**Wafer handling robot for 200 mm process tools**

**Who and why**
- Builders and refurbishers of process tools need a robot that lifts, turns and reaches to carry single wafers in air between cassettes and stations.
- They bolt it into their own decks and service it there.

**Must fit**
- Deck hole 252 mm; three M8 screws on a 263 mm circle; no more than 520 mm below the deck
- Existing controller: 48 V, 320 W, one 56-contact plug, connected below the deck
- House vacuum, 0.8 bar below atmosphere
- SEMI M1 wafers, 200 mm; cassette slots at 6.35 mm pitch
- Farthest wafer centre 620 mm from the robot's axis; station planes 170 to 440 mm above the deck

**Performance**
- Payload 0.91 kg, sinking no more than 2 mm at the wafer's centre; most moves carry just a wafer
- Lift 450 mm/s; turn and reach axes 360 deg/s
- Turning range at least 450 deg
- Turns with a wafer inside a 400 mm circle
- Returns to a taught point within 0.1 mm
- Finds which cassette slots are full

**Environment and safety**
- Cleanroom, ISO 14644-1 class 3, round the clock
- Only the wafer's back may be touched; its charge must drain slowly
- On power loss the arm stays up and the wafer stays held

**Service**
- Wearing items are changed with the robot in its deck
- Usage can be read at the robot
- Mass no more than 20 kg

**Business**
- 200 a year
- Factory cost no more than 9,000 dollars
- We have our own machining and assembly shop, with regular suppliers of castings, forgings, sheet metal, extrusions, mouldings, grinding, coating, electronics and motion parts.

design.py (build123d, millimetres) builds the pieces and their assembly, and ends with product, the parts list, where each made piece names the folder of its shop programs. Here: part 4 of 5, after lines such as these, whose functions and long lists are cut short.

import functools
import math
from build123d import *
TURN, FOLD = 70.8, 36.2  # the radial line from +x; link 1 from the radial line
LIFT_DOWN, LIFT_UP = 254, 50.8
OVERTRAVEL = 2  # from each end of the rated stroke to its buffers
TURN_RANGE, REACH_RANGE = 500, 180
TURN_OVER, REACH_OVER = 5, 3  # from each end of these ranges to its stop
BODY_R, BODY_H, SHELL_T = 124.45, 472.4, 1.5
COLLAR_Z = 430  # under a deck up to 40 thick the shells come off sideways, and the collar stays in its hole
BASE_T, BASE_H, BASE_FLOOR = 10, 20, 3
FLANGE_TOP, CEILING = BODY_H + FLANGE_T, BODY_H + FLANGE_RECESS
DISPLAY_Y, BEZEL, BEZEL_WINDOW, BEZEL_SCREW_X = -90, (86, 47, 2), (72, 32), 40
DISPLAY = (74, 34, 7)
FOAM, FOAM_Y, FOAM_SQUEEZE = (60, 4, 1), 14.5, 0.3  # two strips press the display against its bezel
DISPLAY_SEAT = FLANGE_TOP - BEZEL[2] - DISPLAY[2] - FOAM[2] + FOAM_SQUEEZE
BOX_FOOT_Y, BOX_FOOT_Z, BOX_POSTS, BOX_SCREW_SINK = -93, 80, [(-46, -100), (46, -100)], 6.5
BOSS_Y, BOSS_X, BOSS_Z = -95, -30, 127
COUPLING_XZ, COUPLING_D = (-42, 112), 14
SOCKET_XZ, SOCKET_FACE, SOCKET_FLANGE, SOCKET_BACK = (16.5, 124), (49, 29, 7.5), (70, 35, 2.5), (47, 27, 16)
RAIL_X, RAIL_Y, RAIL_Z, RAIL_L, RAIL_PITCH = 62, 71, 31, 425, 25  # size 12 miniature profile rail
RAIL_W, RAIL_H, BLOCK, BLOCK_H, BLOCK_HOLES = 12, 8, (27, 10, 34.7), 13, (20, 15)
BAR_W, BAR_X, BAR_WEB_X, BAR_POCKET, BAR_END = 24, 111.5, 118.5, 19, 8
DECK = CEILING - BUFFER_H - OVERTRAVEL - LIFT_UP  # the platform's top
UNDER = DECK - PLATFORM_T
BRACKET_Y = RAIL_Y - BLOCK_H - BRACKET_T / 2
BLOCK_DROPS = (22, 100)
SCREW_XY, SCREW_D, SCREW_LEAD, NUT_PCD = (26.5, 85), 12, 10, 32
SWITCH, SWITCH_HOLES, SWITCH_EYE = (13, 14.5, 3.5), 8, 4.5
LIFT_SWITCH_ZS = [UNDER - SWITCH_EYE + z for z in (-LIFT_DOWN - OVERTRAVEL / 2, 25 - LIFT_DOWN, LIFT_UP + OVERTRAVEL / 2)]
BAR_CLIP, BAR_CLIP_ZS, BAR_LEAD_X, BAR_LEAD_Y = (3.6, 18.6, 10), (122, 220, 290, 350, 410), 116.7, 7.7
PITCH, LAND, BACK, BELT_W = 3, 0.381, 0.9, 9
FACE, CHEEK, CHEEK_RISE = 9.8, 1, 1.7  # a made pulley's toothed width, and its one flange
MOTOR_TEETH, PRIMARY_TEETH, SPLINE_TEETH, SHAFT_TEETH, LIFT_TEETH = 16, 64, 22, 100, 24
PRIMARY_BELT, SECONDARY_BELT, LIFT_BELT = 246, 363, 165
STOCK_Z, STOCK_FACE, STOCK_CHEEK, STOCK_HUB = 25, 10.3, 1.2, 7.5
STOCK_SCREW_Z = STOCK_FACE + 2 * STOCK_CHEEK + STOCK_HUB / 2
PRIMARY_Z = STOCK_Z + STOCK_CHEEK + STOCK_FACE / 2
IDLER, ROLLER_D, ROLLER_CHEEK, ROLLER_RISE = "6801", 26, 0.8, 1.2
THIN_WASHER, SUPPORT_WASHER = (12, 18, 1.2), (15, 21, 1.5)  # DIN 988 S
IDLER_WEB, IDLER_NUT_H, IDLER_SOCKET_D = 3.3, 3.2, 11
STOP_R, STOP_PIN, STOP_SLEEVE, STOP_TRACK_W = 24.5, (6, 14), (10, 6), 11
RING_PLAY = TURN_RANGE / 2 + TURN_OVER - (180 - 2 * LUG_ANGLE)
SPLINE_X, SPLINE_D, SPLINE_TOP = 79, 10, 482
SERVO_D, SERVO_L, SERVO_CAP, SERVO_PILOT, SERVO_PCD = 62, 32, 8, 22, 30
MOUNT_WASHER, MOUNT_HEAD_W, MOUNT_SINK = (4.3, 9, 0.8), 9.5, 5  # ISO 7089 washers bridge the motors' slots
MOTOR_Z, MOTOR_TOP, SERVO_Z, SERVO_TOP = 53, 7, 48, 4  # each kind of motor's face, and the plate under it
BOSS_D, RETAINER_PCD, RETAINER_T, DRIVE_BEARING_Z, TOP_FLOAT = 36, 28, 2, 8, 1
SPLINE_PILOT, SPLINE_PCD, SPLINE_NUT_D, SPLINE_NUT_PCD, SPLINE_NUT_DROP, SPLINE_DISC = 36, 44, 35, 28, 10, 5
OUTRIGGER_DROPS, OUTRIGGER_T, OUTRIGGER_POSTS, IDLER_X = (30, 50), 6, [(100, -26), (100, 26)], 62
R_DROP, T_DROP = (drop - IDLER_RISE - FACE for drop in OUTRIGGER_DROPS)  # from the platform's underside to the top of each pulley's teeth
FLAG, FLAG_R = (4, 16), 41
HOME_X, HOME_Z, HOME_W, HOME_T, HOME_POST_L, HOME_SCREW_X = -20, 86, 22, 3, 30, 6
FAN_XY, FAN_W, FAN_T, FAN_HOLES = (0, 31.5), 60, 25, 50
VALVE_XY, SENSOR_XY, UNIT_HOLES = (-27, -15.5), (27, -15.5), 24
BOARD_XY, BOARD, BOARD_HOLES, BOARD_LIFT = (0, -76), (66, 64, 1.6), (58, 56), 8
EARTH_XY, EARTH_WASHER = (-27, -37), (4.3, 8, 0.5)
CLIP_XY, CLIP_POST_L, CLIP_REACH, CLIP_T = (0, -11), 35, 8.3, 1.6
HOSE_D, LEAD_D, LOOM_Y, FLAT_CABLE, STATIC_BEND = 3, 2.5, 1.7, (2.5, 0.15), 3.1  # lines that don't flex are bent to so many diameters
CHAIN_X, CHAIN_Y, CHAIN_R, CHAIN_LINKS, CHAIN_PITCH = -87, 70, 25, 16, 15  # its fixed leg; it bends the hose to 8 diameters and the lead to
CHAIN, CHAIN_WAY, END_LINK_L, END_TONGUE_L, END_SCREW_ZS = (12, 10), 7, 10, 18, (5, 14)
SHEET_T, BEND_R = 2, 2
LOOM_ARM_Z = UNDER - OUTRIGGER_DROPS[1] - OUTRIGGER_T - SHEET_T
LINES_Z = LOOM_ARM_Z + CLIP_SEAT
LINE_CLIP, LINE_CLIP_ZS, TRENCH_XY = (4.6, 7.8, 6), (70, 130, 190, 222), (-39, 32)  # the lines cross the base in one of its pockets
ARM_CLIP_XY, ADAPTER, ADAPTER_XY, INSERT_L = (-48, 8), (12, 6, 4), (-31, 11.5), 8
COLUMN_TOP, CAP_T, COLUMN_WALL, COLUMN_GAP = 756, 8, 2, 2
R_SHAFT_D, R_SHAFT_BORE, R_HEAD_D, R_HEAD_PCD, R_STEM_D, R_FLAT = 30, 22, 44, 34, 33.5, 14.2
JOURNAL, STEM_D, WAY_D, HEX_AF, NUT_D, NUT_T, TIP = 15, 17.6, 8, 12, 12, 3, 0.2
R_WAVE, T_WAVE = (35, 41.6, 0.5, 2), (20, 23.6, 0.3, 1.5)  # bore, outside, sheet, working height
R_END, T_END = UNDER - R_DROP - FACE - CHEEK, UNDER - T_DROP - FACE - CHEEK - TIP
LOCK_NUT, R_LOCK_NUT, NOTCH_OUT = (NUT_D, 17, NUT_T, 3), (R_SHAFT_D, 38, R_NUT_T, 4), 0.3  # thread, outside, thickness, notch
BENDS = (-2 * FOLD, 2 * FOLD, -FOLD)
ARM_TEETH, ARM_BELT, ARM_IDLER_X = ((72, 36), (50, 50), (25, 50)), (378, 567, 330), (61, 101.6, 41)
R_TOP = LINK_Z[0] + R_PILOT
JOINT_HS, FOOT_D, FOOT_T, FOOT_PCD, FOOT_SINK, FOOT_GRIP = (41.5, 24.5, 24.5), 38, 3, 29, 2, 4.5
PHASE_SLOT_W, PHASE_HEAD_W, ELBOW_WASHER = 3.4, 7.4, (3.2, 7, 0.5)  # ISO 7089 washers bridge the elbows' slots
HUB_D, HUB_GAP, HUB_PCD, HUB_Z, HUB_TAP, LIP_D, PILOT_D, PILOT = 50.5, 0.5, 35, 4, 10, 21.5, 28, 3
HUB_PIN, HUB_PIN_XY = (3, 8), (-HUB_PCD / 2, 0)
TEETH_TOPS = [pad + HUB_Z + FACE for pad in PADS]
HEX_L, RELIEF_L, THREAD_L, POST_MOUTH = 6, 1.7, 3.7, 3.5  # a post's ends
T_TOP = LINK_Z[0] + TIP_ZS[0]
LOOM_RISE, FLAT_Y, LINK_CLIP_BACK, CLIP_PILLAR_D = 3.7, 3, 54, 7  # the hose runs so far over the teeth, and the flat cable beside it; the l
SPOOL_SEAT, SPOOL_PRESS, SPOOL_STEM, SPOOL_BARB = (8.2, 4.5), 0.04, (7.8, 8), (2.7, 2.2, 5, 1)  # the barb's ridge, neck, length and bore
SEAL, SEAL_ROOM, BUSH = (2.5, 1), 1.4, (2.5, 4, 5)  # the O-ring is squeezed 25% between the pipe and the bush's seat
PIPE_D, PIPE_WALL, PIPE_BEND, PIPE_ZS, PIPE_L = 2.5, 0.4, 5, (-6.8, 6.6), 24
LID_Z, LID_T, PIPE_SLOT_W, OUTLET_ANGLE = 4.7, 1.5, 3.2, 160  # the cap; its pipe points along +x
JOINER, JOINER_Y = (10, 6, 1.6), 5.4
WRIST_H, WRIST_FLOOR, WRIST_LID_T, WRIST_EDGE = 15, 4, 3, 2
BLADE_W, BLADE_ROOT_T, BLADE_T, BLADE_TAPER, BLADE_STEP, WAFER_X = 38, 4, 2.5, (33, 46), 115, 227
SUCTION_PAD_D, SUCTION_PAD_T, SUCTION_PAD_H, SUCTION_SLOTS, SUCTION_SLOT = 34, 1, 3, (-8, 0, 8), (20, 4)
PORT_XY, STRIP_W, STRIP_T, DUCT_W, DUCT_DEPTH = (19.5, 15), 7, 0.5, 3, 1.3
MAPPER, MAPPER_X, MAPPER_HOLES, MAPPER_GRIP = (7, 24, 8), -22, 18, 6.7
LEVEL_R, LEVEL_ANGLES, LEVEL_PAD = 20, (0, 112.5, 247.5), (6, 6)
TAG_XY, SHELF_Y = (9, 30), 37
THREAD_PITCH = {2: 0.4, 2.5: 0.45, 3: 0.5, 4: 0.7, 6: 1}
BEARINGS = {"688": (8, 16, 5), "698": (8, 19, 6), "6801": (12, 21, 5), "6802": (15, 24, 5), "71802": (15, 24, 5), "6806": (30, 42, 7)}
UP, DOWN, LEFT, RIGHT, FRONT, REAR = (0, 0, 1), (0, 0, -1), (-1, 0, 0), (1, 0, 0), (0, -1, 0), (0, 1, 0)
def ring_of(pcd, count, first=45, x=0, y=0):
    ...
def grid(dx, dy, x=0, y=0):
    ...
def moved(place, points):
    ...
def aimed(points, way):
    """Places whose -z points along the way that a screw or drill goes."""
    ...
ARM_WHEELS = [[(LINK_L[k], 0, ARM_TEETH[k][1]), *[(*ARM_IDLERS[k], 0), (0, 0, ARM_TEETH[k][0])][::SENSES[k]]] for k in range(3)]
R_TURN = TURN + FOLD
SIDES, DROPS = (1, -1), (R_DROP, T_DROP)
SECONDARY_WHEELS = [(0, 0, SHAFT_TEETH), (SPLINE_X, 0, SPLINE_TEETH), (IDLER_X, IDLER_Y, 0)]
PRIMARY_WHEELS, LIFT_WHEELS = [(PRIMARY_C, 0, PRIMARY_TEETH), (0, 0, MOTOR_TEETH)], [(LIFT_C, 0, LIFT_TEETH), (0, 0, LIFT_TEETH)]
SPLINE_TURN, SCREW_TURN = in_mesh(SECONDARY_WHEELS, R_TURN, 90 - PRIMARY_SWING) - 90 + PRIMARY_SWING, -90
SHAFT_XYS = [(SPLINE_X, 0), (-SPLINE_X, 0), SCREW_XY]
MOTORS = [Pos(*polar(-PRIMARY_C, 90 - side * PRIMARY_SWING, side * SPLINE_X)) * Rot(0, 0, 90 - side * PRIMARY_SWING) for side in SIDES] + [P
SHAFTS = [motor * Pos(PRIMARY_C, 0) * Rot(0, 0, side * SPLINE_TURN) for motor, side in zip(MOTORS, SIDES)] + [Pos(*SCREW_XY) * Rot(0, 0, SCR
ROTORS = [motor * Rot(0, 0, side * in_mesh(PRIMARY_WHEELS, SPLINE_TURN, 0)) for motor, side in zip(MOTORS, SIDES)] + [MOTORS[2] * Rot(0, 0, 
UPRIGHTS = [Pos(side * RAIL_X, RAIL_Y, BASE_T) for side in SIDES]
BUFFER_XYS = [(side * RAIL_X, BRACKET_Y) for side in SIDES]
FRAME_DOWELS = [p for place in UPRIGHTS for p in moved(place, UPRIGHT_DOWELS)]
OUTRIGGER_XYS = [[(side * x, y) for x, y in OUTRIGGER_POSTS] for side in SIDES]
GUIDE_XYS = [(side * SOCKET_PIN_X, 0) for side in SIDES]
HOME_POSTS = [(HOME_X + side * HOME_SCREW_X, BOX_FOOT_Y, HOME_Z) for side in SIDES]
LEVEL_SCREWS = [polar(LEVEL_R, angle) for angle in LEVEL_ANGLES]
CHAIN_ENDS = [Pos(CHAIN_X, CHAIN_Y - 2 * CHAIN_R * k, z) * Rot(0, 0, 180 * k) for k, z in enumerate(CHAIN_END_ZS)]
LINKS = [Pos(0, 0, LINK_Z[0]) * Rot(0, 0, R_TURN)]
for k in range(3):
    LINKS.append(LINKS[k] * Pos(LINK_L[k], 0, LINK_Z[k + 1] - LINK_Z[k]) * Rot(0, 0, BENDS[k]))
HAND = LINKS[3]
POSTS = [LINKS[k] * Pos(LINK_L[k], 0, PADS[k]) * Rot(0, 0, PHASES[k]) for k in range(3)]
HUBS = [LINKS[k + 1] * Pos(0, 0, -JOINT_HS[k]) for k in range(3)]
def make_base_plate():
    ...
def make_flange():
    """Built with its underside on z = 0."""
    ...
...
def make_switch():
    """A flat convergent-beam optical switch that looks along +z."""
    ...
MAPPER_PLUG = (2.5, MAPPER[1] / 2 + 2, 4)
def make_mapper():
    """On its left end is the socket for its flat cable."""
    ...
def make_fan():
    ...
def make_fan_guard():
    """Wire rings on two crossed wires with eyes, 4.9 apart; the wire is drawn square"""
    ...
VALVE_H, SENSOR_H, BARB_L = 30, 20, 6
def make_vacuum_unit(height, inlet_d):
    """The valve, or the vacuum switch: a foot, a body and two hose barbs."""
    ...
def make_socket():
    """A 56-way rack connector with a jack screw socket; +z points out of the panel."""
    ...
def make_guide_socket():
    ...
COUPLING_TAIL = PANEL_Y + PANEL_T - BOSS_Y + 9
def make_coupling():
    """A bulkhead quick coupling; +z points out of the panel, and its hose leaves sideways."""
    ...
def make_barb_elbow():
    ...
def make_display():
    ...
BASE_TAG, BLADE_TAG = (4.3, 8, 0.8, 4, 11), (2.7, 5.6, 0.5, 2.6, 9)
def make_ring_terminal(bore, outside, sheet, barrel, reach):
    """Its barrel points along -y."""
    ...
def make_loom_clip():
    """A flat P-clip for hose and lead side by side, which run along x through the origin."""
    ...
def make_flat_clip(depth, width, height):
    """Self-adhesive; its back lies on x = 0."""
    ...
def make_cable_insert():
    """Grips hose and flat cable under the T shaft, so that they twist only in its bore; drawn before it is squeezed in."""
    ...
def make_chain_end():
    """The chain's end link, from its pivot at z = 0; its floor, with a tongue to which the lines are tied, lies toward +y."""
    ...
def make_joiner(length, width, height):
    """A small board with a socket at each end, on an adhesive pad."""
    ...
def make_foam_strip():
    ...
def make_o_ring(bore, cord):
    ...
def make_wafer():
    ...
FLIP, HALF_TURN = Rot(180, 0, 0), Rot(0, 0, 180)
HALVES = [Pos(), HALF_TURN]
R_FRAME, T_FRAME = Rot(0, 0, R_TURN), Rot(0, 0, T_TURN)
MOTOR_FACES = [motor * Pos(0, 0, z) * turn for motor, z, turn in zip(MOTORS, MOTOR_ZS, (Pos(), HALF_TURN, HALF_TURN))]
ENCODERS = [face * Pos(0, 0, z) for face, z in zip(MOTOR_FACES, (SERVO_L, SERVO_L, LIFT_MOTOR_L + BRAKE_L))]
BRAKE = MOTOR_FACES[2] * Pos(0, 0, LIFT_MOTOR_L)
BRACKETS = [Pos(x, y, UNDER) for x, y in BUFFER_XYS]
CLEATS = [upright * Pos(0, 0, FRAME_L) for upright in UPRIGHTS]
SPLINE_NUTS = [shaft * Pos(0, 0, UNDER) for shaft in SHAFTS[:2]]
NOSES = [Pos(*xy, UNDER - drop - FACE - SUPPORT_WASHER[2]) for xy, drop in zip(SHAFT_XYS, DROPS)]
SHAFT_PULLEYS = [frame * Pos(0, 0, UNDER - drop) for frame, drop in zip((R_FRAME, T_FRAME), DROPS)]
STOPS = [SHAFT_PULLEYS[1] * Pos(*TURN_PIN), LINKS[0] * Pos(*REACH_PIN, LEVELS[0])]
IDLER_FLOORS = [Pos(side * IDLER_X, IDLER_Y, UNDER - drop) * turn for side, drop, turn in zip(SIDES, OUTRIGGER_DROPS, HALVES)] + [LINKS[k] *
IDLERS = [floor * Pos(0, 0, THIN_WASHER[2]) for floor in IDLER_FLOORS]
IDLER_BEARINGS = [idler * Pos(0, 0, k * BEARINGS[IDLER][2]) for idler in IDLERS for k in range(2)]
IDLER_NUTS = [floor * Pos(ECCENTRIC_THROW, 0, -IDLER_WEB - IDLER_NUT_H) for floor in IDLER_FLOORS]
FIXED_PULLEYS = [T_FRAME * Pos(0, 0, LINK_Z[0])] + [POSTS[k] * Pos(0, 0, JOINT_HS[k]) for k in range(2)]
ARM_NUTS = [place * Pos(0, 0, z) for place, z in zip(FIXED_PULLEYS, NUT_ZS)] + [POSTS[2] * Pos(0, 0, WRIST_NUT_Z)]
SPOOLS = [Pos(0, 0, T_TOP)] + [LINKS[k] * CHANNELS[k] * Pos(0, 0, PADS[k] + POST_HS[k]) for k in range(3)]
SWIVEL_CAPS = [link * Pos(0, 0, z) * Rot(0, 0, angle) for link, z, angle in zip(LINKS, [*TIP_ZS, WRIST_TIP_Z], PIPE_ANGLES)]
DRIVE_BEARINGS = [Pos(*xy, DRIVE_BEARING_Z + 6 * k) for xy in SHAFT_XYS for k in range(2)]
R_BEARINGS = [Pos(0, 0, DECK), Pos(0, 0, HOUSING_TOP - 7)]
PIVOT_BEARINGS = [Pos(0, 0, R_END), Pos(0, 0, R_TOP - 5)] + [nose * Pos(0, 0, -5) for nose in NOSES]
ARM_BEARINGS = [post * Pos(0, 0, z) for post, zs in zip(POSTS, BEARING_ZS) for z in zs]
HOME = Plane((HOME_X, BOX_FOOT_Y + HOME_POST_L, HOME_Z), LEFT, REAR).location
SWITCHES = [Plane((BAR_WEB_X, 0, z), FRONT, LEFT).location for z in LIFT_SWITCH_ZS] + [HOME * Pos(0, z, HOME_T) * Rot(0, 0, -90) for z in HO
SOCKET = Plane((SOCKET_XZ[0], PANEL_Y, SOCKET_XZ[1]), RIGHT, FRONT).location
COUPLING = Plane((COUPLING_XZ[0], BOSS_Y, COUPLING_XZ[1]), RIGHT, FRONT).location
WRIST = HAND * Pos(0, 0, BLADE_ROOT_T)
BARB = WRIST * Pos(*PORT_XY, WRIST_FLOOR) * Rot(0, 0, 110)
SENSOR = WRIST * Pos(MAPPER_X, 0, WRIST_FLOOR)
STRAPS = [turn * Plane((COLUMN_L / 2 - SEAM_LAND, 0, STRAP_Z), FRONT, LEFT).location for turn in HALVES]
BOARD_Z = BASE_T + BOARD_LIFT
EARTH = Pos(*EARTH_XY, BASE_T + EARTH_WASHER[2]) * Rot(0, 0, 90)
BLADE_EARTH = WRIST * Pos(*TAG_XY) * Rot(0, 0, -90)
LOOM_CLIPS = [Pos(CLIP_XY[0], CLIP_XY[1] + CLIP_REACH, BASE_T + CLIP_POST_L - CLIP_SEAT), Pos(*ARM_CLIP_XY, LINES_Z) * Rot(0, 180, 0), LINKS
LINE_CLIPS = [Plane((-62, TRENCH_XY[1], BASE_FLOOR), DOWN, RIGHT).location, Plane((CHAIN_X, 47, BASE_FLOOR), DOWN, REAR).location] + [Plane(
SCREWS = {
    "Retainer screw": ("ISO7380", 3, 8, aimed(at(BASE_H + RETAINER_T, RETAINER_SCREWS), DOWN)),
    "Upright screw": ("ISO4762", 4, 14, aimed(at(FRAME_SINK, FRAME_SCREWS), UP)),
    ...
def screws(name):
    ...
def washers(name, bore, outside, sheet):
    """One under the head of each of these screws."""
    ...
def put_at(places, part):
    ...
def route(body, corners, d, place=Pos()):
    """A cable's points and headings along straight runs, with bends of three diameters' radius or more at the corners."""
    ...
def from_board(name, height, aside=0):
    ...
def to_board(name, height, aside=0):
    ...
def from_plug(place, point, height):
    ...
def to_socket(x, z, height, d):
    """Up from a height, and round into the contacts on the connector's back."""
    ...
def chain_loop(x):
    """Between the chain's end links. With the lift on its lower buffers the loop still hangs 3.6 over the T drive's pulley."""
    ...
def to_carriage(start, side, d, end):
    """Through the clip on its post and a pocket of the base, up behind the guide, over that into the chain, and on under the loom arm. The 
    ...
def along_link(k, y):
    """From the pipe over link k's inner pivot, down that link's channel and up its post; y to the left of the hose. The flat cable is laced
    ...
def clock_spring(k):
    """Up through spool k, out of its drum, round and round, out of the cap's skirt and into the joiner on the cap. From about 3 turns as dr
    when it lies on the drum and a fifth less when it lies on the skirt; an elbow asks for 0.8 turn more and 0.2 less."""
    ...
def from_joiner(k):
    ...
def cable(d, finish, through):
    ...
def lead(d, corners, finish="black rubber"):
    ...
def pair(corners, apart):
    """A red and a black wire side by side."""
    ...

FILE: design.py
def cables():
    (vx, vy), (sx, sy), valve_top, sensor_top = VALVE_XY, SENSOR_XY, BASE_T + VALVE_H + BARB_L, BASE_T + SENSOR_H + BARB_L
    hose, power, earth, tail = "blue plastic", "orange rubber", "green rubber", (COUPLING_XZ[0], BOSS_Y + COUPLING_TAIL - 2.5)
    flat, dip, clip_z = "white plastic", LOOM_ARM_Z - 15.6, LOOM_CLIPS[0].position.Z
    (ax, ay), adapter_z = ADAPTER_XY, LOOM_ARM_Z - ADAPTER[2] / 2
    hose_loop = moved(SWIVEL_CAPS[3], [(PIPE_L, 0, PIPE_ZS[1]), (PIPE_L + 9, 0, PIPE_ZS[1] + 2.6)]) + moved(BARB, [(23.6, 0, 7.4), (12, 0, 4.5), (7, 0, 4.5)])
    plug_x, plug_y, plug_z = MAPPER_X + MAPPER_PLUG[0], MAPPER_PLUG[1], BLADE_ROOT_T + WRIST_FLOOR + MAPPER_PLUG[2]
    tag_x, tag_y, tag_z = TAG_XY[0] - BLADE_TAG[4], TAG_XY[1], BLADE_ROOT_T + 1.2
    home_x, home_y, _ = from_board("home", 0)[0]
    return [
        lead(4, from_plug(MOTOR_FACES[0], SERVO_PLUG, 55) + [(4, -43, 55)] + to_socket(8, 118, 96, 4), power),
        lead(4, from_plug(MOTOR_FACES[1], SERVO_PLUG, 55) + [(-5, -38, 55)] + to_socket(2, 118, 96, 4), power),
        lead(4, from_plug(MOTOR_FACES[2], POWER_PLUG, 70) + [(-36, 22, 70), (-33, -30, 70), (14, -34, 70), (14, -56, 74)] + to_socket(14, 118, 100, 4), power),
        lead(3, from_plug(ENCODERS[0], SERVO_ENCODER_PLUG, 60) + [(*from_board("R encoder", 0)[0][:2], 42), from_board("R encoder", 0)[0]]),
        lead(3, from_plug(ENCODERS[1], SERVO_ENCODER_PLUG, 60) + [(*from_board("T encoder", 0)[0][:2], 42), from_board("T encoder", 0)[0]]),
        lead(3, from_plug(ENCODERS[2], ENCODER_PLUG, 64) + [(-42, 20, 64), (-38, -22, 64), (-17, -30, 64)] + to_board("lift encoder", 64)),
        lead(2, from_plug(BRAKE, BRAKE_PLUG, 59) + [(-38, 20, 59), (-35, -24, 48), (-12, -32, 46)] + to_board("brake", 44)),
        lead(6, [from_board("controller", 0)[0], from_board("controller", 52)[1]] + to_socket(24, 128, 90, 6), "grey rubber"),
        lead(2, moved(EARTH, [(0, -11, 2), (0, -22, 2)]) + [(-2, -41, 40), (-2, -66, 46)] + to_socket(-3, 114, 70, 2), earth),
        *pair([(FAN_XY[0] + 10, FAN_XY[1] - FAN_W / 2, 31), (FAN_XY[0] + 10, FAN_XY[1] - FAN_W / 2 - 24, 31)] + to_board("fan", 33, -1.25), (1.25, 0, 0)),
        *pair([(vx + 7, vy - 3, 33), (vx + 16, vy - 3, 33), (vx + 31, vy - 15, 33)] + to_board("valve", 34), (0.6, 0.8, 0)),
        lead(2, [(sx - 7, sy, 27), (sx - 13.5, sy, 27), (sx - 13.5, sy - 6, 38)] + to_board("vacuum", 38)),
        lead(3, [(0, DISPLAY_Y, FLANGE_TOP - BEZEL[2] - DISPLAY[2] - 5), (0, DISPLAY_Y, 440), (HOME_X, -82, 380), (HOME_X, -82, 66)] + to_board("display", 46)),
        *[lead(2, [(BAR_LEAD_X, y / 3, z - SWITCH[1] / 2), (BAR_LEAD_X, y / 3, z - 10), (BAR_LEAD_X, y, z - 16), (BAR_LEAD_X, y, 112), (106, y, 100 + y / 3), (100, -50, 94 + y / 3), (60, -76, 94 + y / 3), (22 - y / 2, -82, 94 + y / 3), (22 - y / 2, -86, 60 + y / 2)] + to_board("lift switches", 52 + y / 2, -y / 3))
          for z, y in zip(LIFT_SWITCH_ZS, (0, -BAR_LEAD_Y, BAR_LEAD_Y))],
        *[lead(2, moved(switch, [(0, -SWITCH[1] / 2, SWITCH[2] / 2), (0, -SWITCH[1] / 2 - reach, SWITCH[2] / 2)]) + [(HOME_X + SWITCH[1] / 2 + reach, home_y - 2, 60), (home_x + side, home_y, 42), (home_x + side, home_y, BOARD_Z + BOARD[2] + 6)])
          for switch, reach, side in zip(SWITCHES[3:], (9, 6.5), SIDES)],
        lead(4, [(*tail, COUPLING_XZ[1] - 4), (*tail, 95), (-7, tail[1], 95), (-7, tail[1], 68), (-20, -56, 68), (vx, vy - 4, 82), (vx, vy - 4, valve_top)], hose),
        lead(HOSE_D, [(vx, vy + 4, valve_top), (vx, vy + 4, 57), (0, -28, 52), (sx, sy - 4, 50), (sx, sy - 4, sensor_top)], hose),
        cable(CHAIN[1], "black plastic", chain_loop(CHAIN_X)),
        cable(HOSE_D, hose, to_carriage([(sx, sy + 4, sensor_top), (sx, sy + 4, clip_z)], 1, HOSE_D, [(ARM_CLIP_XY[0] + 8, ARM_CLIP_XY[1] - LOOM_Y, LINES_Z), (0, 0, dip), (0, 0, T_END)])
              + [["T shaft", [0, 0, T_TOP + BARB_Z], list(UP)]]),
        cable(LEAD_D, "black rubber", to_carriage(from_board("mapper", 40) + [(17, -28, 40), (16, -10, clip_z)], -1, LEAD_D, [(ARM_CLIP_XY[0] + 5, ARM_CLIP_XY[1] + LOOM_Y, LINES_Z), (ax - ADAPTER[0] / 2, ay - 1, LINES_Z)])),
        cable(FLAT_CABLE[1], flat, route("carriage", [(ax + ADAPTER[0] / 2, ay, adapter_z), (ax + ADAPTER[0], ay, adapter_z), (0, FLAT_Y, dip), (0, FLAT_Y, T_END)], 1) + clock_spring(0)),
        *[cable(HOSE_D, hose, along_link(k, 0)) for k in range(3)],
        *[cable(FLAT_CABLE[1], flat, from_joiner(k) + along_link(k, FLAT_Y) + clock_spring(k + 1)) for k in range(3)],
        cable(HOSE_D, hose, route("hand", hose_loop, HOSE_D)),
        cable(FLAT_CABLE[1], flat, from_joiner(3) + route("hand", [(plug_x + 4, plug_y, plug_z), (plug_x, plug_y, plug_z)], 1, HAND)),
        cable(1, earth, route("hand", [(plug_x, plug_y + 1.4, plug_z), (-13, plug_y + 1.4, plug_z), (-12, tag_y - 4, plug_z - 2), (tag_x - 6, tag_y, plug_z - 2), (tag_x - 3.5, tag_y, tag_z), (tag_x, tag_y, tag_z)], 1, HAND)),
    ]


if __name__ == "__main__":
    primary_belt, secondary_belt = make_belt(PRIMARY_WHEELS, SPLINE_TURN), make_belt(SECONDARY_WHEELS, R_TURN)
    stock, washer = Pos(0, 0, STOCK_Z), make_ring(THIN_WASHER[0] + 0.1, *THIN_WASHER[1:])

    assembly = Compound(children=[
        Pos() * make_base_plate(),  # Base plate-1
        Pos(0, 0, BODY_H) * make_flange(),  # Flange-1
        Pos(0, 0, BASE_T) * HALF_TURN * make_front_shell(),  # Front shell-1
        Pos(0, 0, BASE_T) * make_rear_shell(),  # Rear shell-1
        *put_at([Pos(0, 0, COLLAR_Z) * turn for turn in HALVES], make_shell_collar()),  # Shell collar
        *put_at(UPRIGHTS, make_upright()),  # Upright
        *put_at([Pos(0, 0, BASE_T) * turn for turn in HALVES], make_seam_bar()),  # Seam bar
        *put_at(CLEATS, make_upright_cleat()),  # Upright cleat
        *put_at([Pos(0, 0, CEILING) * turn for turn in HALVES], make_bar_cleat()),  # Bar cleat
        *put_at([Pos(BAR_WEB_X, 0, z) for z in BAR_CLIP_ZS], make_flat_clip(*BAR_CLIP)),  # Bar clip
        *put_at([Pos(*xy, z) for z in (BASE_T - 5, CEILING - 5) for xy in FRAME_DOWELS], make_dowel(3, 10)),  # Frame dowel
        Pos(0, DISPLAY_Y, FLANGE_TOP - BEZEL[2]) * make_display_bezel(),  # Display bezel-1
        Pos(0, DISPLAY_Y, FLANGE_TOP - BEZEL[2] - DISPLAY[2]) * make_display(),  # Display-1
        *put_at([Pos(0, DISPLAY_Y + side * FOAM_Y, DISPLAY_SEAT) for side in SIDES], make_foam_strip()),  # Foam strip
        Pos() * make_connector_box(),  # Connector box-1
        *put_at([Pos(*xy, BOX_FOOT_Z) * FLIP for xy in BOX_POSTS], make_standoff(6, 10, BOX_FOOT_Z - BASE_T, 9)),  # Box post
        SOCKET * make_socket(),  # Rack connector-1
        *put_at([SOCKET * Pos(*xy, SOCKET_FLANGE[2]) for xy in GUIDE_XYS], make_guide_socket()),  # Guide socket
        COUPLING * make_coupling(),  # Vacuum coupling-1
        COUPLING * Pos(0, 0, 5.5 - COUPLING_TAIL) * make_hex_nut(COUPLING_D, 17, 3.5),  # Coupling nut-1
        Pos(*BOARD_XY, BOARD_Z) * make_junction_board(),  # Junction board-1
        *put_at([Pos(*xy, BASE_T) for xy in grid(*BOARD_HOLES, *BOARD_XY)], make_standoff(3, 5.5, BOARD_LIFT, 6)),  # Board standoff
        Pos(*FAN_XY, BASE_T) * make_fan(),  # Fan-1
        Pos(*FAN_XY, BASE_T + FAN_T) * make_fan_guard(),  # Fan guard-1
        Pos(*VALVE_XY, BASE_T) * make_vacuum_unit(VALVE_H, 3),  # Vacuum valve-1
        Pos(*SENSOR_XY, BASE_T) * make_vacuum_unit(SENSOR_H, 2.4),  # Vacuum switch-1
        Pos(*EARTH_XY, BASE_T) * make_ring(*EARTH_WASHER),  # Earth washer-1
        EARTH * make_ring_terminal(*BASE_TAG),  # Earth tag-1
        Pos(*CLIP_XY, BASE_T) * make_standoff(3, 5.5, CLIP_POST_L, 6),  # Clip post-1
        *put_at(LINE_CLIPS, make_flat_clip(*LINE_CLIP)),  # Line clip
        Pos() * make_chain_guide(),  # Chain guide-1
        *put_at(CHAIN_ENDS, make_chain_end()),  # Chain end
        *put_at(aimed(HOME_POSTS, FRONT), make_standoff(3, 5.5, HOME_POST_L, 6)),  # Home post
        HOME * make_home_bracket(),  # Home bracket-1
        *put_at(SWITCHES[:3], make_switch()),  # Lift switch
        *put_at(SWITCHES[3:], make_switch()),  # Home switch

        *put_at([motor * Pos(0, 0, BASE_T) for motor in MOTORS[:2]], make_servo_mount()),  # Servo mount
        MOTORS[2] * Pos(0, 0, BASE_T) * make_motor_mount(),  # Motor mount-1
        *put_at(MOTOR_FACES[:2], make_servo_stator()),  # Servo stator
        *put_at([rotor * Pos(0, 0, SERVO_Z) for rotor in ROTORS[:2]], make_servo_rotor()),  # Servo rotor
        *put_at(ENCODERS[:2], make_servo_encoder()),  # Servo encoder
        MOTOR_FACES[2] * make_lift_stator(),  # Lift stator-1
        ROTORS[2] * Pos(0, 0, MOTOR_Z) * make_lift_rotor(),  # Lift rotor-1
        BRAKE * make_brake(),  # Lift brake-1
        ENCODERS[2] * make_lift_encoder(),  # Lift encoder-1
        *put_at([rotor * stock for rotor in ROTORS[:2]], make_stock_pulley(MOTOR_TEETH, 8, False)),  # Motor pulley
        *put_at([shaft * stock for shaft in SHAFTS[:2]], make_stock_pulley(PRIMARY_TEETH, SPLINE_D)),  # Primary pulley
        ROTORS[2] * stock * make_stock_pulley(LIFT_TEETH, 8, False),  # Lift motor pulley-1
        SHAFTS[2] * stock * make_stock_pulley(LIFT_TEETH, SPLINE_D),  # Ball screw pulley-1
        *put_at([motor * Pos(0, 0, PRIMARY_Z) * turn for motor, turn in zip(MOTORS, (Pos(), FLIP))], primary_belt),  # Primary belt
        MOTORS[2] * Pos(0, 0, PRIMARY_Z) * make_belt(LIFT_WHEELS, SCREW_TURN),  # Lift belt-1
        *put_at(DRIVE_BEARINGS, make_inner_ring("698")),  # Drive bearing inner
        *put_at(DRIVE_BEARINGS, make_outer_ring("698")),  # Drive bearing outer
        *put_at([Pos(*xy, BASE_H) for xy in SHAFT_XYS], make_bearing_retainer()),  # Bearing retainer
        *put_at([Pos(*xy, DRIVE_BEARING_Z) * FLIP for xy in SHAFT_XYS], make_drive_nut()),  # Drive nut
        SHAFTS[2] * make_ball_screw(),  # Ball screw-1
        Pos(*SCREW_XY, UNDER) * make_ball_nut(),  # Ball nut-1
        Pos(*SCREW_XY, CEILING) * make_inner_ring("688"),  # Top bearing inner-1
        Pos(*SCREW_XY, CEILING) * make_outer_ring("688"),  # Top bearing outer-1
        *put_at([upright * Pos(0, 0, RAIL_Z - BASE_T) for upright in UPRIGHTS], make_rail()),  # Rail
        *put_at([upright * Pos(0, 0, UNDER - BASE_T - drop) for upright in UPRIGHTS for drop in BLOCK_DROPS], make_guide_block()),  # Guide block
        *put_at([Pos(*xy, z) for z in (BASE_H, DECK) for xy in BUFFER_XYS], make_buffer()),  # Buffer
        *put_at(SHAFTS[:2], make_spline_shaft()),  # Spline shaft
        *put_at(SPLINE_NUTS, make_spline_nut()),  # Spline nut
        *put_at([Pos(*xy, UNDER) for xy in SHAFT_XYS[:2]], make_spline_bearing()),  # Spline bearing

        Pos(0, 0, UNDER) * make_platform(),  # Platform-1
        *put_at(BRACKETS, make_carriage_bracket()),  # Carriage bracket
        *put_at([Pos(*xy, UNDER) * FLIP for xy in OUTRIGGER_XYS[0]], make_standoff(6, 10, OUTRIGGER_DROPS[0], 9)),  # R outrigger post
        *put_at([Pos(*xy, UNDER) * FLIP for xy in OUTRIGGER_XYS[1]], make_standoff(6, 10, OUTRIGGER_DROPS[1], 9)),  # T outrigger post
        Pos(0, 0, UNDER - OUTRIGGER_DROPS[0] - OUTRIGGER_T) * make_outrigger(0),  # R outrigger-1
        Pos(0, 0, UNDER - OUTRIGGER_DROPS[1] - OUTRIGGER_T) * make_outrigger(1),  # T outrigger-1
        Pos(0, 0, DECK) * make_shaft_housing(),  # Shaft housing-1
        *put_at([Pos(0, 0, DECK) * turn for turn in HALVES], make_column_half()),  # Column half
        *put_at(STRAPS, make_column_strap()),  # Column strap
        Pos(0, 0, COLUMN_TOP - CAP_T) * make_column_cap(),  # Column cap-1
        R_FRAME * Pos(0, 0, R_END) * make_r_shaft(),  # R shaft-1
        T_FRAME * Pos(0, 0, T_END) * make_t_shaft(),  # T shaft-1
        *put_at(R_BEARINGS, make_inner_ring("6806")),  # R bearing inner
        *put_at(R_BEARINGS, make_outer_ring("6806")),  # R bearing outer
        R_BEARINGS[0] * Pos(0, 0, 7) * make_r_spacer(),  # R spacer-1
        R_BEARINGS[0] * Pos(0, 0, 7) * make_wave_washer(*R_WAVE),  # R wave washer-1
        PIVOT_BEARINGS[0] * Pos(0, 0, 5) * make_wave_washer(*T_WAVE),  # T wave washer-1
        *put_at([Pos(0, 0, R_TOP), *NOSES], make_ring(SUPPORT_WASHER[0] + 0.1, *SUPPORT_WASHER[1:])),  # Support washer
        Pos(0, 0, T_END + CIRCLIP_Z) * make_circlip(),  # Circlip-1
        SHAFT_PULLEYS[0] * make_r_pulley(),  # R pulley-1
        SHAFT_PULLEYS[1] * make_t_pulley(),  # T pulley-1
        *put_at([pulley * Pos(0, -FLAG_R, z) for pulley, z in zip(SHAFT_PULLEYS, (-FACE - CHEEK, -FLAG[1]))], make_dowel(*FLAG)),  # Home flag
        Pos(0, 0, UNDER - T_DROP) * make_stop_ring(),  # Stop ring-1
        *put_at([stop * Pos(0, 0, -PIN_SINK) for stop in STOPS], make_dowel(*STOP_PIN)),  # Stop pin
        *put_at(STOPS, make_ring(STOP_PIN[0] - 0.4, *STOP_SLEEVE)),  # Stop sleeve
        Pos(0, 0, R_END) * make_lock_nut(*R_LOCK_NUT),  # R lock nut-1
        *put_at([Pos(0, 0, T_END + TIP), *ARM_NUTS], make_lock_nut(*LOCK_NUT)),  # Lock nut
        Pos(0, 0, LOOM_ARM_Z) * make_loom_arm(),  # Loom arm-1
        Pos(0, 0, LOOM_ARM_Z + (SHEET_T - INSERT_L) / 2) * make_cable_insert(),  # Cable insert-1
        Pos(*ADAPTER_XY, LOOM_ARM_Z) * FLIP * make_joiner(*ADAPTER),  # Lead adapter-1
        SPLINE_NUTS[0] * Pos(0, 0, -SPLINE_NUT_DROP) * make_spline_pulley(R_DROP),  # R spline pulley-1
        SPLINE_NUTS[1] * Pos(0, 0, -SPLINE_NUT_DROP) * make_spline_pulley(T_DROP),  # T spline pulley-1
        *put_at([Pos(0, 0, UNDER - drop - FACE / 2) * turn for drop, turn in zip(DROPS, (Pos(), HALF_TURN * FLIP))], secondary_belt),  # Secondary belt
        *put_at(IDLERS, make_idler_roller()),  # Idler roller
        *put_at(IDLER_BEARINGS, make_inner_ring(IDLER)),  # Idler inner
        *put_at(IDLER_BEARINGS, make_outer_ring(IDLER)),  # Idler outer
        *put_at([idler * Pos(0, 0, 2 * BEARINGS[IDLER][2]) for idler in IDLERS], make_eccentric()),  # Eccentric
        *put_at(IDLER_FLOORS, washer),  # Idler washer
        *put_at(IDLER_NUTS, make_hex_nut(4, 7, IDLER_NUT_H)),  # Idler nut

        LINKS[0] * make_link(0),  # Link 1-1
        LINKS[1] * make_link(1),  # Link 2-1
        LINKS[2] * make_link(2),  # Link 3-1
        LINKS[0] * Pos(0, 0, tray_h(0)) * make_link_cover(0),  # Link 1 cover-1
        LINKS[1] * Pos(0, 0, tray_h(1)) * make_link_cover(1),  # Link 2 cover-1
        LINKS[2] * Pos(0, 0, tray_h(2)) * make_link_cover(2),  # Link 3 cover-1
        POSTS[0] * make_elbow_post(0),  # Long post-1
        POSTS[1] * make_elbow_post(1),  # Elbow post-1
        POSTS[2] * make_wrist_post(),  # Wrist post-1
        HUBS[0] * make_hub(0),  # Small hub-1
        *put_at(HUBS[1:], make_hub(1)),  # Large hub
        *put_at([link * Pos(*HUB_PIN_XY, PILOT - HUB_PIN[1]) for link in LINKS[1:]], make_dowel(*HUB_PIN)),  # Hub dowel

        FIXED_PULLEYS[0] * make_fixed_pulley(0),  # Shoulder pulley-1
        FIXED_PULLEYS[1] * make_fixed_pulley(1),  # Link 2 pulley-1
        FIXED_PULLEYS[2] * make_fixed_pulley(2),  # Link 3 pulley-1
        LINKS[0] * Pos(0, 0, TEETH_TOPS[0] - FACE / 2) * make_belt(ARM_WHEELS[0], BENDS[0]),  # Link 1 belt-1
        LINKS[1] * Pos(0, 0, TEETH_TOPS[1] - FACE / 2) * make_belt(ARM_WHEELS[1], BENDS[1]),  # Link 2 belt-1
        LINKS[2] * Pos(0, 0, TEETH_TOPS[2] - FACE / 2) * make_belt(ARM_WHEELS[2], BENDS[2]),  # Link 3 belt-1
        *put_at(PIVOT_BEARINGS, make_inner_ring("6802")),  # Pivot bearing inner
        *put_at(PIVOT_BEARINGS, make_outer_ring("6802")),  # Pivot bearing outer
        *put_at(ARM_BEARINGS, make_inner_ring("71802")),  # Arm bearing inner
        *put_at(ARM_BEARINGS, make_outer_ring("71802")),  # Arm bearing outer
        POSTS[0] * Pos(0, 0, SPACER_ZS[0][0]) * make_inner_spacer(0),  # Long spacer-1
        *put_at([post * Pos(0, 0, SPACER_ZS[1][0]) for post in POSTS[1:]], make_inner_spacer(1)),  # Inner spacer
        POSTS[2] * Pos(0, 0, JOINT_HS[2] + PILOT) * washer,  # Wrist washer-1
        *put_at(LOOM_CLIPS, make_loom_clip()),  # Loom clip
        *put_at(SPOOLS, make_swivel_spool()),  # Swivel spool
        *put_at([spool * Pos(0, 0, GLAND_Z + SEAL[1] / 2) for spool in SPOOLS], make_o_ring(*SEAL)),  # Swivel seal
        *put_at([spool * Pos(0, 0, GLAND_Z + SEAL_ROOM) for spool in SPOOLS], make_ring(BUSH[0] + 0.05, BUSH[1] + SPOOL_PRESS, BUSH[2])),  # Swivel bush
        *put_at(SWIVEL_CAPS, make_swivel_cap()),  # Swivel cap
        *put_at(SWIVEL_CAPS, make_swivel_pipe()),  # Swivel pipe
        *put_at([cap * Pos(0, JOINER_Y, LID_Z + LID_T) for cap in SWIVEL_CAPS], make_joiner(*JOINER)),  # Cable joiner

        HAND * make_blade(),  # Blade-1
        HAND * make_channel_strip(),  # Channel strip-1
        HAND * Pos(WAFER_X, 0, SUCTION_PAD_H - SUCTION_PAD_T) * make_suction_pad(),  # Suction pad-1
        *put_at([HAND * Pos(*xy, -LEVEL_PAD[1]) for xy in LEVEL_SCREWS], make_dowel(*LEVEL_PAD)),  # Levelling pad
        WRIST * make_wrist_block(),  # Wrist block-1
        WRIST * Pos(0, 0, WRIST_H) * make_wrist_lid(),  # Wrist lid-1
        WRIST * Pos(*PORT_XY, 0.4) * make_o_ring(4, 1),  # Blade seal-1
        BARB * make_barb_elbow(),  # Barb elbow-1
        SENSOR * make_mapper(),  # Mapping sensor-1
        BLADE_EARTH * make_ring_terminal(*BLADE_TAG),  # Blade tag-1
        HAND * Pos(WAFER_X, 0, SUCTION_PAD_H) * make_wafer(),  # Wafer-1

        *screws("Retainer screw"),  # Retainer screw
        *screws("Upright screw"),  # Upright screw
        *screws("Upright cleat screw"),  # Upright cleat screw
        *screws("Upright tie screw"),  # Upright tie screw
        *screws("Bar screw"),  # Bar screw
        *screws("Bar cleat screw"),  # Bar cleat screw
        *screws("Bar tie screw"),  # Bar tie screw
        *screws("Rail screw"),  # Rail screw
        *screws("Block screw"),  # Block screw
        *screws("Bracket screw"),  # Bracket screw
        *screws("Mount screw"),  # Mount screw
        *washers("Mount screw", *MOUNT_WASHER),  # Mount washer
        *screws("Motor screw"),  # Motor screw
        *screws("Servo screw"),  # Servo screw
        *screws("Pulley set screw"),  # Pulley set screw
        *screws("Hub set screw"),  # Hub set screw
        *screws("Ball nut screw"),  # Ball nut screw
        *screws("Housing screw"),  # Housing screw
        *screws("Spline screw"),  # Spline screw
        *screws("Spline pulley screw"),  # Spline pulley screw
        *screws("Outrigger screw"),  # Outrigger screw
        *screws("Guide screw"),  # Guide screw
        *screws("Chain screw"),  # Chain screw
        *screws("Idler screw"),  # Idler screw
        *screws("Home bracket screw"),  # Home bracket screw
        *screws("Switch screw"),  # Switch screw
        *screws("Column screw"),  # Column screw
        *screws("Strap screw"),  # Strap screw
        *screws("Cap screw"),  # Cap screw
        *screws("Shoulder screw"),  # Shoulder screw
        *screws("Elbow screw"),  # Elbow screw
        *washers("Elbow screw", *ELBOW_WASHER),  # Elbow washer
        *screws("Post screw"),  # Post screw
        *screws("Hub screw"),  # Hub screw
        *screws("Levelling screw"),  # Levelling screw
        *screws("Swivel screw"),  # Swivel screw
        *screws("Tag screw"),  # Tag screw
        *screws("Loom clip screw"),  # Loom clip screw
        *screws("Cover screw"),  # Cover screw
        *screws("Mapper screw"),  # Mapper screw
        *screws("Lid screw"),  # Lid screw
        *screws("Bezel screw"),  # Bezel screw
        *screws("Shell screw"),  # Shell screw
        *screws("Socket screw"),  # Socket screw
        *screws("Box post screw"),  # Box post screw
        *screws("Fan screw"),  # Fan screw
        *screws("Valve screw"),  # Valve screw
        *screws("Board screw"),  # Board screw
        *screws("Earth screw"),  # Earth screw
    ])

    def n(name, *numbers):
        """Copies of a piece by number; of a screw, all if no number is given."""
        return [f"{name}-{k}" for k in numbers or range(1, len(SCREWS[name][3]) + 1)]

    def span(name, first, last):
        return n(name, *range(first, last + 1))

    def made(name, finish="aluminium", material="aluminium 6061-T6"):
        return {name: {"folder": name.lower().replace(" ", "_"), "material": material, "finish": finish}}

    def bought(name, unit, material, finish, grams, *threads, **words):
        return {name: {"bought": unit, "material": material, "finish": finish, "grams": grams, **({"threads": list(threads)} if threads else {}), **words}}

    def thread(male, d, a, b, pitch=None):
        return {"male": male, "d": d, "pitch": pitch or THREAD_PITCH[d], "from": list(a), "to": list(b)}

    def axial(male, d, z0, z1, pitch=None):
        return thread(male, d, (0, 0, z0), (0, 0, z1), pitch)

    def standoff(name, d, length, stud, grams):
        return bought(name, f"male-female hexagon standoff M{d} x {length:g} + {stud}", "stainless steel 303", "stainless steel", grams, axial(True, d, 0, -stud), axial(False, d, length, length - min(3 * d, length - 1.5)))

    def stock_pulley(name, teeth, bore, grams, flanges="two flanges"):
        return bought(name, f"timing pulley 3GT, {teeth} teeth, {BELT_W} mm belt, bore {bore}, {flanges}", "aluminium 6061", "aluminium", grams, thread(False, 4, (bore / 2, 0, STOCK_SCREW_Z), (stock_hub_r(teeth), 0, STOCK_SCREW_Z)))

    def belt(name, length):
        return bought(name, f"timing belt round-tooth 3 mm (3GT), {BELT_W} wide, endless, {length} long, {length // PITCH} teeth, corded antistatic polyurethane", "rubber", "black rubber", round(length * BELT_W * 0.0022, 1), flexible=True)

    def screw_entry(name, kind, d, length):
        finish = "black steel" if name in ("Cap screw", "Strap screw", "Lid screw", "Shell screw", "Bezel screw", "Socket screw", "Cover screw", "Levelling screw") else "stainless steel"
        if kind == "DIN965":
            return bought(name, f"countersunk screw DIN 965 M{d} x {length}", "stainless steel 304", finish, round(d * d * length * 0.007, 2), axial(True, d, -0.45 * d, -length))
        return {name: {"bought": f"{kind} M{d}x{length}", "finish": finish}}

    BLACK, STAINLESS = "#262826 anodised aluminium", "stainless steel"
    ENCODER = "17-bit multi-turn absolute encoder, batteryless, RS-485"
    SERVO = f"flat brushless servo motor, housed outer rotor 830 g cm2, 48 V 100 W 2.6 A, 0.29 N m, 3300 rpm, {SERVO_D} x {SERVO_L + SERVO_CAP}, with {ENCODER}"
    LIFT_MOTOR = f"brushless servo motor 48 V 100 W 2.8 A, 0.32 N m, 3000 rpm, 40 frame, with 0.5 N m spring-applied brake 24 V and {ENCODER}"
    BALL_SCREW, SPLINE = f"ball screw and nut {SCREW_D} x {SCREW_LEAD}, thread 426 long, flange tapped M4", "rotary ball spline 10 x 480, flanged support bearing, 3.9 N m"
    GUIDE, THIN = f"profile rail and two carriages, miniature 12, standard, {RAIL_L} long", "thin section bearing 30 x 42 x 7, radial, shielded"
    ANGULAR = "angular contact ball bearing 71802, 15 x 24 x 5, universally matched for light preload, sealed, conductive grease"
    CONNECTOR = "rack and panel connector, 56 contacts 8.5 A"
    drive_thread = axial(True, 8, SHAFT_END_Z, DRIVE_BEARING_Z + 0.5, 0.75)
    pieces = {}
    for entry in [
        *[made(name, BLACK) for name in ("Base plate", "Flange", "Connector box", "Column cap", "Link 1", "Link 2", "Link 3", "Link 1 cover", "Link 2 cover", "Link 3 cover", "Wrist block", "Wrist lid")],
        *[made(name, BLACK, "aluminium 5052-H32") for name in ("Front shell", "Rear shell", "Shell collar")],
        made("Column half", BLACK, "aluminium 6063-T6"), made("Display bezel", "#3c3e3c anodised aluminium"), made("Blade", "#555654 paint", "stainless steel 304"),
        *[made(name) for name in ("Upright", "Seam bar", "Upright cleat", "Bar cleat", "Motor mount", "Servo mount", "Carriage bracket", "Platform", "R outrigger", "T outrigger", "Shaft housing", "R spacer", "R pulley", "T pulley",
                                  "R spline pulley", "T spline pulley", "Idler roller", "Small hub", "Large hub", "Shoulder pulley", "Link 2 pulley", "Link 3 pulley", "Swivel cap")],
        *[made(name, material="aluminium 5052-H32") for name in ("Home bracket", "Column strap", "Loom arm", "Chain guide")],
        made("R shaft", material="aluminium 7075-T6"), *[made(name, "white plastic", "acetal (POM)") for name in ("Stop ring", "Swivel spool")], made("Suction pad", "black plastic", "PPSU"),
        *[made(name, STAINLESS, "stainless steel 303") for name in ("Long post", "Elbow post", "Wrist post", "Long spacer", "Inner spacer", "Eccentric", "Lock nut", "R lock nut")],
        *[made(name, STAINLESS, "stainless steel 304") for name in ("T shaft", "Bearing retainer", "Swivel pipe", "Channel strip")],
        made("Junction board", "green plastic", "FR4"),
        bought("Servo stator", SERVO, "aluminium, steel and copper", "dark grey paint", 250, *[thread(False, 3, (*xy, 0), (*xy, 5)) for xy in SERVO_SCREWS]),
        bought("Servo rotor", SERVO, "steel", "bright steel", 155), bought("Servo encoder", SERVO, "PBT", "black plastic", 25),
        bought("Lift stator", LIFT_MOTOR, "aluminium, steel and copper", "dark grey paint", 350), bought("Lift rotor", LIFT_MOTOR, "steel", "bright steel", 140),
        bought("Lift brake", LIFT_MOTOR, "steel", "zinc steel", 190), bought("Lift encoder", LIFT_MOTOR, "PBT", "black plastic", 30),
        bought("Ball screw", BALL_SCREW, "bearing steel", "bright steel", 370, drive_thread, axial(True, SCREW_D, *SCREW_THREAD_ZS, SCREW_LEAD)),
        bought("Ball nut", BALL_SCREW, "bearing steel", "grey steel", 137, axial(False, SCREW_D, -40, 0, SCREW_LEAD), *[thread(False, 4, (*xy, 0), (*xy, -10)) for xy in ring_of(NUT_PCD, 4)]),
        bought("Spline shaft", SPLINE, "bearing steel", "ground steel", 270, drive_thread),
        bought("Spline nut", SPLINE, "bearing steel", "ground steel", 85, *[thread(False, 2.5, (*xy, -SPLINE_NUT_DROP), (*xy, 4.8 - SPLINE_NUT_DROP)) for xy in ring_of(SPLINE_NUT_PCD, 4)]),
        bought("Spline bearing", SPLINE, "bearing steel", "grey steel", 95),
        bought("Rail", GUIDE, "bearing steel", "ground steel", 276),
        bought("Guide block", GUIDE, "bearing steel", "ground steel", 34, *[thread(False, 3, (x, -BLOCK_H, z), (x, 3.5 - BLOCK_H, z)) for x, z in grid(*BLOCK_HOLES)]),
        bought("R bearing inner", THIN, "bearing steel", "ground steel", 10), bought("R bearing outer", THIN, "bearing steel", "ground steel", 16),
        bought("Arm bearing inner", ANGULAR, "bearing steel", "ground steel", 2.8), bought("Arm bearing outer", ANGULAR, "bearing steel", "ground steel", 4.4),
        *[{f"{name} {ring}": {"bought": f"BEARING {size}"}} for name, size in (("Drive bearing", 698), ("Top bearing", 688), ("Pivot bearing", 6802), ("Idler", IDLER)) for ring in ("inner", "outer")],
        bought("R wave washer", "wave spring washer for bearing 6004, 41.6 x 35 x 0.5, 75 N", "spring steel", "bright steel", 1.558, flexible=True),
        bought("T wave washer", "wave spring washer for bearing 6802, 23.6 x 20 x 0.3, free height 2.7, 40 N", "spring steel", "bright steel", 0.3, flexible=True),
        bought("Circlip", "shaft circlip DIN 471 15 x 1, groove 14.3 x 1.1", "spring steel", "blackened spring steel", 0.718, flexible=True),
        stock_pulley("Motor pulley", MOTOR_TEETH, 8, 8, "no flanges"), stock_pulley("Primary pulley", PRIMARY_TEETH, SPLINE_D, 106),
        stock_pulley("Lift motor pulley", LIFT_TEETH, 8, 15, "no flanges"), stock_pulley("Ball screw pulley", LIFT_TEETH, SPLINE_D, 15),
        belt("Primary belt", PRIMARY_BELT), belt("Lift belt", LIFT_BELT), belt("Secondary belt", SECONDARY_BELT), *[belt(f"Link {k + 1} belt", ARM_BELT[k]) for k in range(3)],
        bought("Stop sleeve", "urethane damper sleeve for a 6 pin, 10 x 6, 90 Shore A", "rubber", "black rubber", 0.4),
        bought("Buffer", "urethane buffer 10 x 8 with stud M4 x 6", "rubber", "black rubber", 1.5, axial(True, 4, 0, -6)),
        bought("Drive nut", "self-locking slotted bearing nut M8 x 0.75, 16 wide, 5.3 thick", "stainless steel 304", STAINLESS, 4.5, axial(False, 8, 0, 5.3, 0.75)),
        {"Frame dowel": {"bought": "ISO2338 3x10"}, "Hub dowel": {"bought": "ISO2338 3x8"}, "Home flag": {"bought": "ISO2338 4x16"}, "Stop pin": {"bought": "ISO2338 6x14"}, "Idler nut": {"bought": "ISO4032 M4"}, "Blade seal": {"bought": "ORING 4x1"}},
        {name: {"bought": f"ISO7089 M{d}", "finish": STAINLESS} for name, d in (("Mount washer", 4), ("Elbow washer", 3))},
        {"Swivel seal": {"bought": "ORING 2.5x1"}},  # FKM, with vacuum grease
        bought("Swivel bush", "polymer plain bush 2.5 x 4 x 5", "acetal (POM)", "light grey plastic", 0.05),
        bought("Levelling pad", "cylindrical roller DIN 5402 6 x 6, hardened to 60 HRC, ends ground", "bearing steel", "ground steel", 1.3),
        *[bought(name, "support washer DIN 988 S 12 x 18 x 1.2", "spring steel", "bright steel", 1.3) for name in ("Wrist washer", "Idler washer")],
        bought("Support washer", "support washer DIN 988 S 15 x 21 x 1.5", "spring steel", "bright steel", 2),
        bought("Earth washer", "serrated washer DIN 6798 A 4.3", "spring steel", "zinc steel", 0.15),
        standoff("Box post", 6, BOX_FOOT_Z - BASE_T, 9, 46), standoff("Board standoff", 3, BOARD_LIFT, 6, 1.6), standoff("Clip post", 3, CLIP_POST_L, 6, 5), standoff("Home post", 3, HOME_POST_L, 6, 6),
        standoff("R outrigger post", 6, OUTRIGGER_DROPS[0], 9, 19), standoff("T outrigger post", 6, OUTRIGGER_DROPS[1], 9, 32),
        bought("Loom clip", "flat nylon P-clip 6.4 x 3, band 6 wide, M3", "nylon", "white plastic", 0.2),
        bought("Bar clip", "self-adhesive flat cable clip 18 x 10", "nylon", "white plastic", 0.4),
        bought("Line clip", "self-adhesive cable clip 8 x 6, for two lines to 3 mm", "nylon", "white plastic", 0.1),
        bought("Cable insert", "slit rubber cable insert for an 8 hole, 8 long, for a 3 hose and a flat cable", "rubber", "black rubber", 0.4),
        bought("Chain end", f"end link of a clean-room cable chain, {CHAIN_WAY} x {CHAIN_WAY} inside, {CHAIN_LINKS} links of pitch {CHAIN_PITCH}, bend radius {CHAIN_R}", "nylon", "black plastic", 0.7),
        bought("Lead adapter", "adapter from a 4-way plug of 1.25 pitch to a flat cable of 0.5 pitch, self-adhesive", "FR4", "green plastic", 0.4),
        bought("Cable joiner", "joiner for 4-way flat cables of 0.5 pitch, two locking sockets, self-adhesive", "FR4", "green plastic", 0.15),
        bought("Fan guard", "wire finger guard for a 60 fan", "steel", "chrome", 10),
        bought("Foam strip", "self-adhesive closed-cell foam tape 4 x 1, 60 long", "foam", "black rubber", 0.05),
        bought("Rack connector", CONNECTOR, "diallyl phthalate", "#13906f plastic", 50, *[thread(False, 3, (*xy, 0), (*xy, SOCKET_FLANGE[2])) for xy in GUIDE_XYS]),
        bought("Guide socket", "guide socket with M3 stud for a rack and panel connector", "stainless steel 303", STAINLESS, 1.3, axial(True, 3, 0, -2.4)),
        bought("Vacuum coupling", "bulkhead quick coupling M14 x 1 for 4 mm hose", "brass", "chrome", 48, axial(True, COUPLING_D, 0, 5 - COUPLING_TAIL, 1)),
        bought("Coupling nut", "panel nut M14 x 1", "brass", "chrome", 2.8, axial(False, COUPLING_D, 0, 3.5, 1)),
        bought("Barb elbow", "swivel barb elbow M3 with gasket, for 3 x 2 hose", "stainless steel 303", STAINLESS, 1.3, axial(True, 3, 0, -2.8)),
        bought("Display", "graphic LCD module 128 x 32, I2C, 5 V 20 mA", "glass", "#6b7390 plastic", 28),
        bought("Fan", "axial fan 60 x 60 x 25, 24 V 3.6 W, 55 m3/h, 110 Pa", "PBT", "black plastic", 70),
        bought("Vacuum valve", "miniature solenoid valve 3/2 for vacuum, normally open, filtered vent, 24 V 1 W", "PBT", "light grey plastic", 24),
        bought("Vacuum switch", "in-line vacuum switch 0 to -101 kPa, 24 V 15 mA, NPN", "PBT", "blue plastic", 12),
        *[bought(name, f"convergent-beam optical sensor 24 V 15 mA, NPN, 2 to {reach} mm", "PBT", "dark grey plastic", 1.3) for name, reach in (("Lift switch", 8), ("Home switch", 25))],
        bought("Mapping sensor", "reflective wafer mapping sensor 24 V 30 mA, NPN, with a socket for a 4-way flat cable and a pigtail on its fourth way", "PBT", "black plastic", 3),
        bought("Earth tag", "ring terminal M4, 1.5 mm2", "copper", "tin", 0.9), bought("Blade tag", "ring terminal M2.5, 0.25 mm2", "copper", "tin", 0.2),
        bought("Wafer", "silicon wafer 200 mm, SEMI M1", "silicon", "#a9aec6 plastic", 53, prop=True),
        *[screw_entry(name, *row[:3]) for name, row in SCREWS.items()],
    ]:
        pieces.update(entry)
    for name, d, ends in (*[(name, NUT_D, [(top, -THREAD_L)]) for name, top in zip(("Long post", "Elbow post", "Wrist post"), POST_HS)], ("T shaft", NUT_D, [(0, THREAD_L), (T_TOP - T_END, -THREAD_L)]), ("R shaft", R_SHAFT_D, [(0, R_THREAD)])):
        pieces[name]["threads"] = [axial(True, d, z, z + length, 1) for z, length in ends]
    for name, (d, _, height, _) in (("Lock nut", LOCK_NUT), ("R lock nut", R_LOCK_NUT)):
        pieces[name]["threads"] = [axial(False, d, 0, height, 1)]

    POST_COPIES, HUB_COPIES = ["Long post-1", "Elbow post-1", "Wrist post-1"], ["Small hub-1", "Large hub-1", "Large hub-2"]
    FIXED_COPIES, SPACER_COPIES = ["Shoulder pulley-1", "Link 2 pulley-1", "Link 3 pulley-1"], ["Long spacer-1", "Inner spacer-1", "Inner spacer-2"]
    FOOT_SCREWS = [("Elbow screw", 1, 2, 3, 4), ("Elbow screw", 5, 6, 7, 8), ("Post screw",)]
    FOOT_WASHERS = [span("Elbow washer", 1, 4), span("Elbow washer", 5, 8), []]
    COVER_NUMBERS = [(1, 2), (3, 4, 5, 6), (7, 8)]

    def spool_parts(k):
        return [f"Swivel {name}-{k}" for name in ("spool", "seal", "bush")]

    def cap_parts(k):
        return [f"{name}-{k}" for name in ("Swivel cap", "Swivel pipe", "Swivel screw", "Cable joiner")]

    def clip_parts(k):
        return [f"Loom clip-{k}", f"Loom clip screw-{k}"]

    def idler_parts(k):
        return [*n("Idler inner", 2 * k - 1, 2 * k), *[f"{name}-{k}" for name in ("Eccentric", "Idler screw", "Idler washer", "Idler nut")]]

    def hub_parts(k):
        return [HUB_COPIES[k - 1], f"Hub dowel-{k}"] + n("Arm bearing outer", 2 * k - 1, 2 * k) + span("Hub screw", 4 * k - 3, 4 * k)

    def link_body(k):
        """Link k with the post at its far end, and the hub and outer rings that it hangs on."""
        own = n(f"Link {k}", 1) + n(f"Link {k} cover", 1) + n(f"Link {k} belt", 1) + n("Cover screw", *COVER_NUMBERS[k - 1]) + idler_parts(k + 2)
        far = [POST_COPIES[k - 1], SPACER_COPIES[k - 1]] + n(*FOOT_SCREWS[k - 1]) + FOOT_WASHERS[k - 1] + n("Arm bearing inner", 2 * k - 1, 2 * k) + n("Lock nut", k + 2) + spool_parts(k + 1)
        return own + cap_parts(k) + far + ([FIXED_COPIES[k]] if k < 3 else []) + (hub_parts(k - 1) if k > 1 else [])

    bodies = {
        "frame": ["Base plate-1"],
        "carriage": ["Platform-1", "Ball nut-1", "Shaft housing-1", "R wave washer-1", "Column cap-1", "R outrigger-1", "T outrigger-1", *n("Buffer", 3, 4), *n("Pivot bearing outer", 3, 4),
                     *span("Guide block", 1, 4), *idler_parts(1), *idler_parts(2), "Loom arm-1", "Cable insert-1", "Lead adapter-1", "Chain end-2", *n("Chain screw", 3, 4), *clip_parts(2),
                     *[copy for name in ("Carriage bracket", "Column half", "Column strap", "Spline bearing", "Secondary belt", "R bearing outer", "R outrigger post", "T outrigger post") for copy in n(name, 1, 2)],
                     *[copy for name in ("Block", "Bracket", "Ball nut", "Housing", "Spline", "Outrigger", "Column", "Strap", "Cap") for copy in n(name + " screw")]],
        "T shaft": ["T shaft-1", "T pulley-1", "Shoulder pulley-1", "Home flag-2", "Stop pin-1", "Stop sleeve-1", "Support washer-1", "Circlip-1", *spool_parts(1), *n("Lock nut", 1, 2), *n("Pivot bearing inner", 1, 2)],
        "stop ring": ["Stop ring-1"],
        "link 1": [*link_body(1), "R shaft-1", "R spacer-1", "R pulley-1", "R lock nut-1", "Home flag-1", "Hub set screw-1", "Stop pin-2", "Stop sleeve-2", "T wave washer-1",
                   *n("Shoulder screw"), *n("R bearing inner", 1, 2), *n("Pivot bearing outer", 1, 2)],
        "link 2": [*link_body(2), *clip_parts(3)],
        "link 3": [*link_body(3), "Wrist washer-1"],
        "hand": ["Blade-1", "Channel strip-1", "Suction pad-1", "Wrist block-1", "Wrist lid-1", "Blade seal-1", "Barb elbow-1", "Mapping sensor-1", "Blade tag-1", "Wafer-1",
                 *[copy for name in ("Mapper", "Lid", "Levelling", "Tag") for copy in n(name + " screw")], *hub_parts(3), *cap_parts(4), *span("Levelling pad", 1, 3)],
        "lift screw": ["Ball screw-1", "Ball screw pulley-1", "Pulley set screw-6", "Drive nut-3", "Top bearing inner-1", *n("Drive bearing inner", 5, 6)],
        "lift rotor": ["Lift rotor-1", "Lift motor pulley-1", "Pulley set screw-3"],
        **{f"idler {k}": [f"Idler roller-{k}", *n("Idler outer", 2 * k - 1, 2 * k)] for k in range(1, 6)},
    }
    for k, axis in ((1, "R"), (2, "T")):
        bodies[f"{axis} spline nut"] = [f"Spline nut-{k}", f"{axis} spline pulley-1", f"Support washer-{k + 1}", f"Pivot bearing inner-{k + 2}", *span("Spline pulley screw", 4 * k - 3, 4 * k)]
        bodies[f"{axis} spline"] = [f"Spline shaft-{k}", f"Primary pulley-{k}", f"Pulley set screw-{k + 3}", f"Drive nut-{k}", *n("Drive bearing inner", 2 * k - 1, 2 * k)]
        bodies[f"{axis} rotor"] = [f"Servo rotor-{k}", f"Motor pulley-{k}", f"Pulley set screw-{k}"]

    def hinge(name, parent, child, place, *limits):
        return {"name": name, "type": "hinge", "on": parent, "moves": child, "at": list(place.position), "axis": list(UP), **({"range": list(limits)} if limits else {})}

    BOTTOM, TOP = -LIFT_DOWN - OVERTRAVEL, LIFT_UP + OVERTRAVEL
    TURN_END, REACH_ENDS = TURN_RANGE / 2 + TURN_OVER, (-FOLD - REACH_OVER, REACH_RANGE - FOLD + REACH_OVER)
    # Each axis runs from stop to stop: its rated range, which the controller keeps from the absolute encoders, and the overtravel.
    joints = [
        {"name": "lift", "type": "slide", "on": "frame", "moves": "carriage", "at": [0, BRACKET_Y, UNDER], "axis": list(UP), "range": [BOTTOM, TOP]},
        hinge("turn", "carriage", "T shaft", Pos(0, 0, DECK), -TURN_END, TURN_END),
        hinge("stop ring", "T shaft", "stop ring", SHAFT_PULLEYS[1], -RING_PLAY, RING_PLAY),
        hinge("reach", "T shaft", "link 1", LINKS[0], *REACH_ENDS),
        *[hinge(name, f"link {k + 1}", child, LINKS[k + 1], *sorted(end * BENDS[k] / FOLD for end in REACH_ENDS)) for k, (name, child) in enumerate((("elbow 1", "link 2"), ("elbow 2", "link 3"), ("wrist", "hand")))],
        hinge("lift screw", "frame", "lift screw", Pos(*SCREW_XY, BASE_H)), hinge("lift rotor", "frame", "lift rotor", MOTOR_FACES[2]),
        *[hinge(f"idler {k + 1}", parent, f"idler {k + 1}", IDLERS[k]) for k, parent in enumerate(("carriage", "carriage", "link 1", "link 2", "link 3"))],
    ]
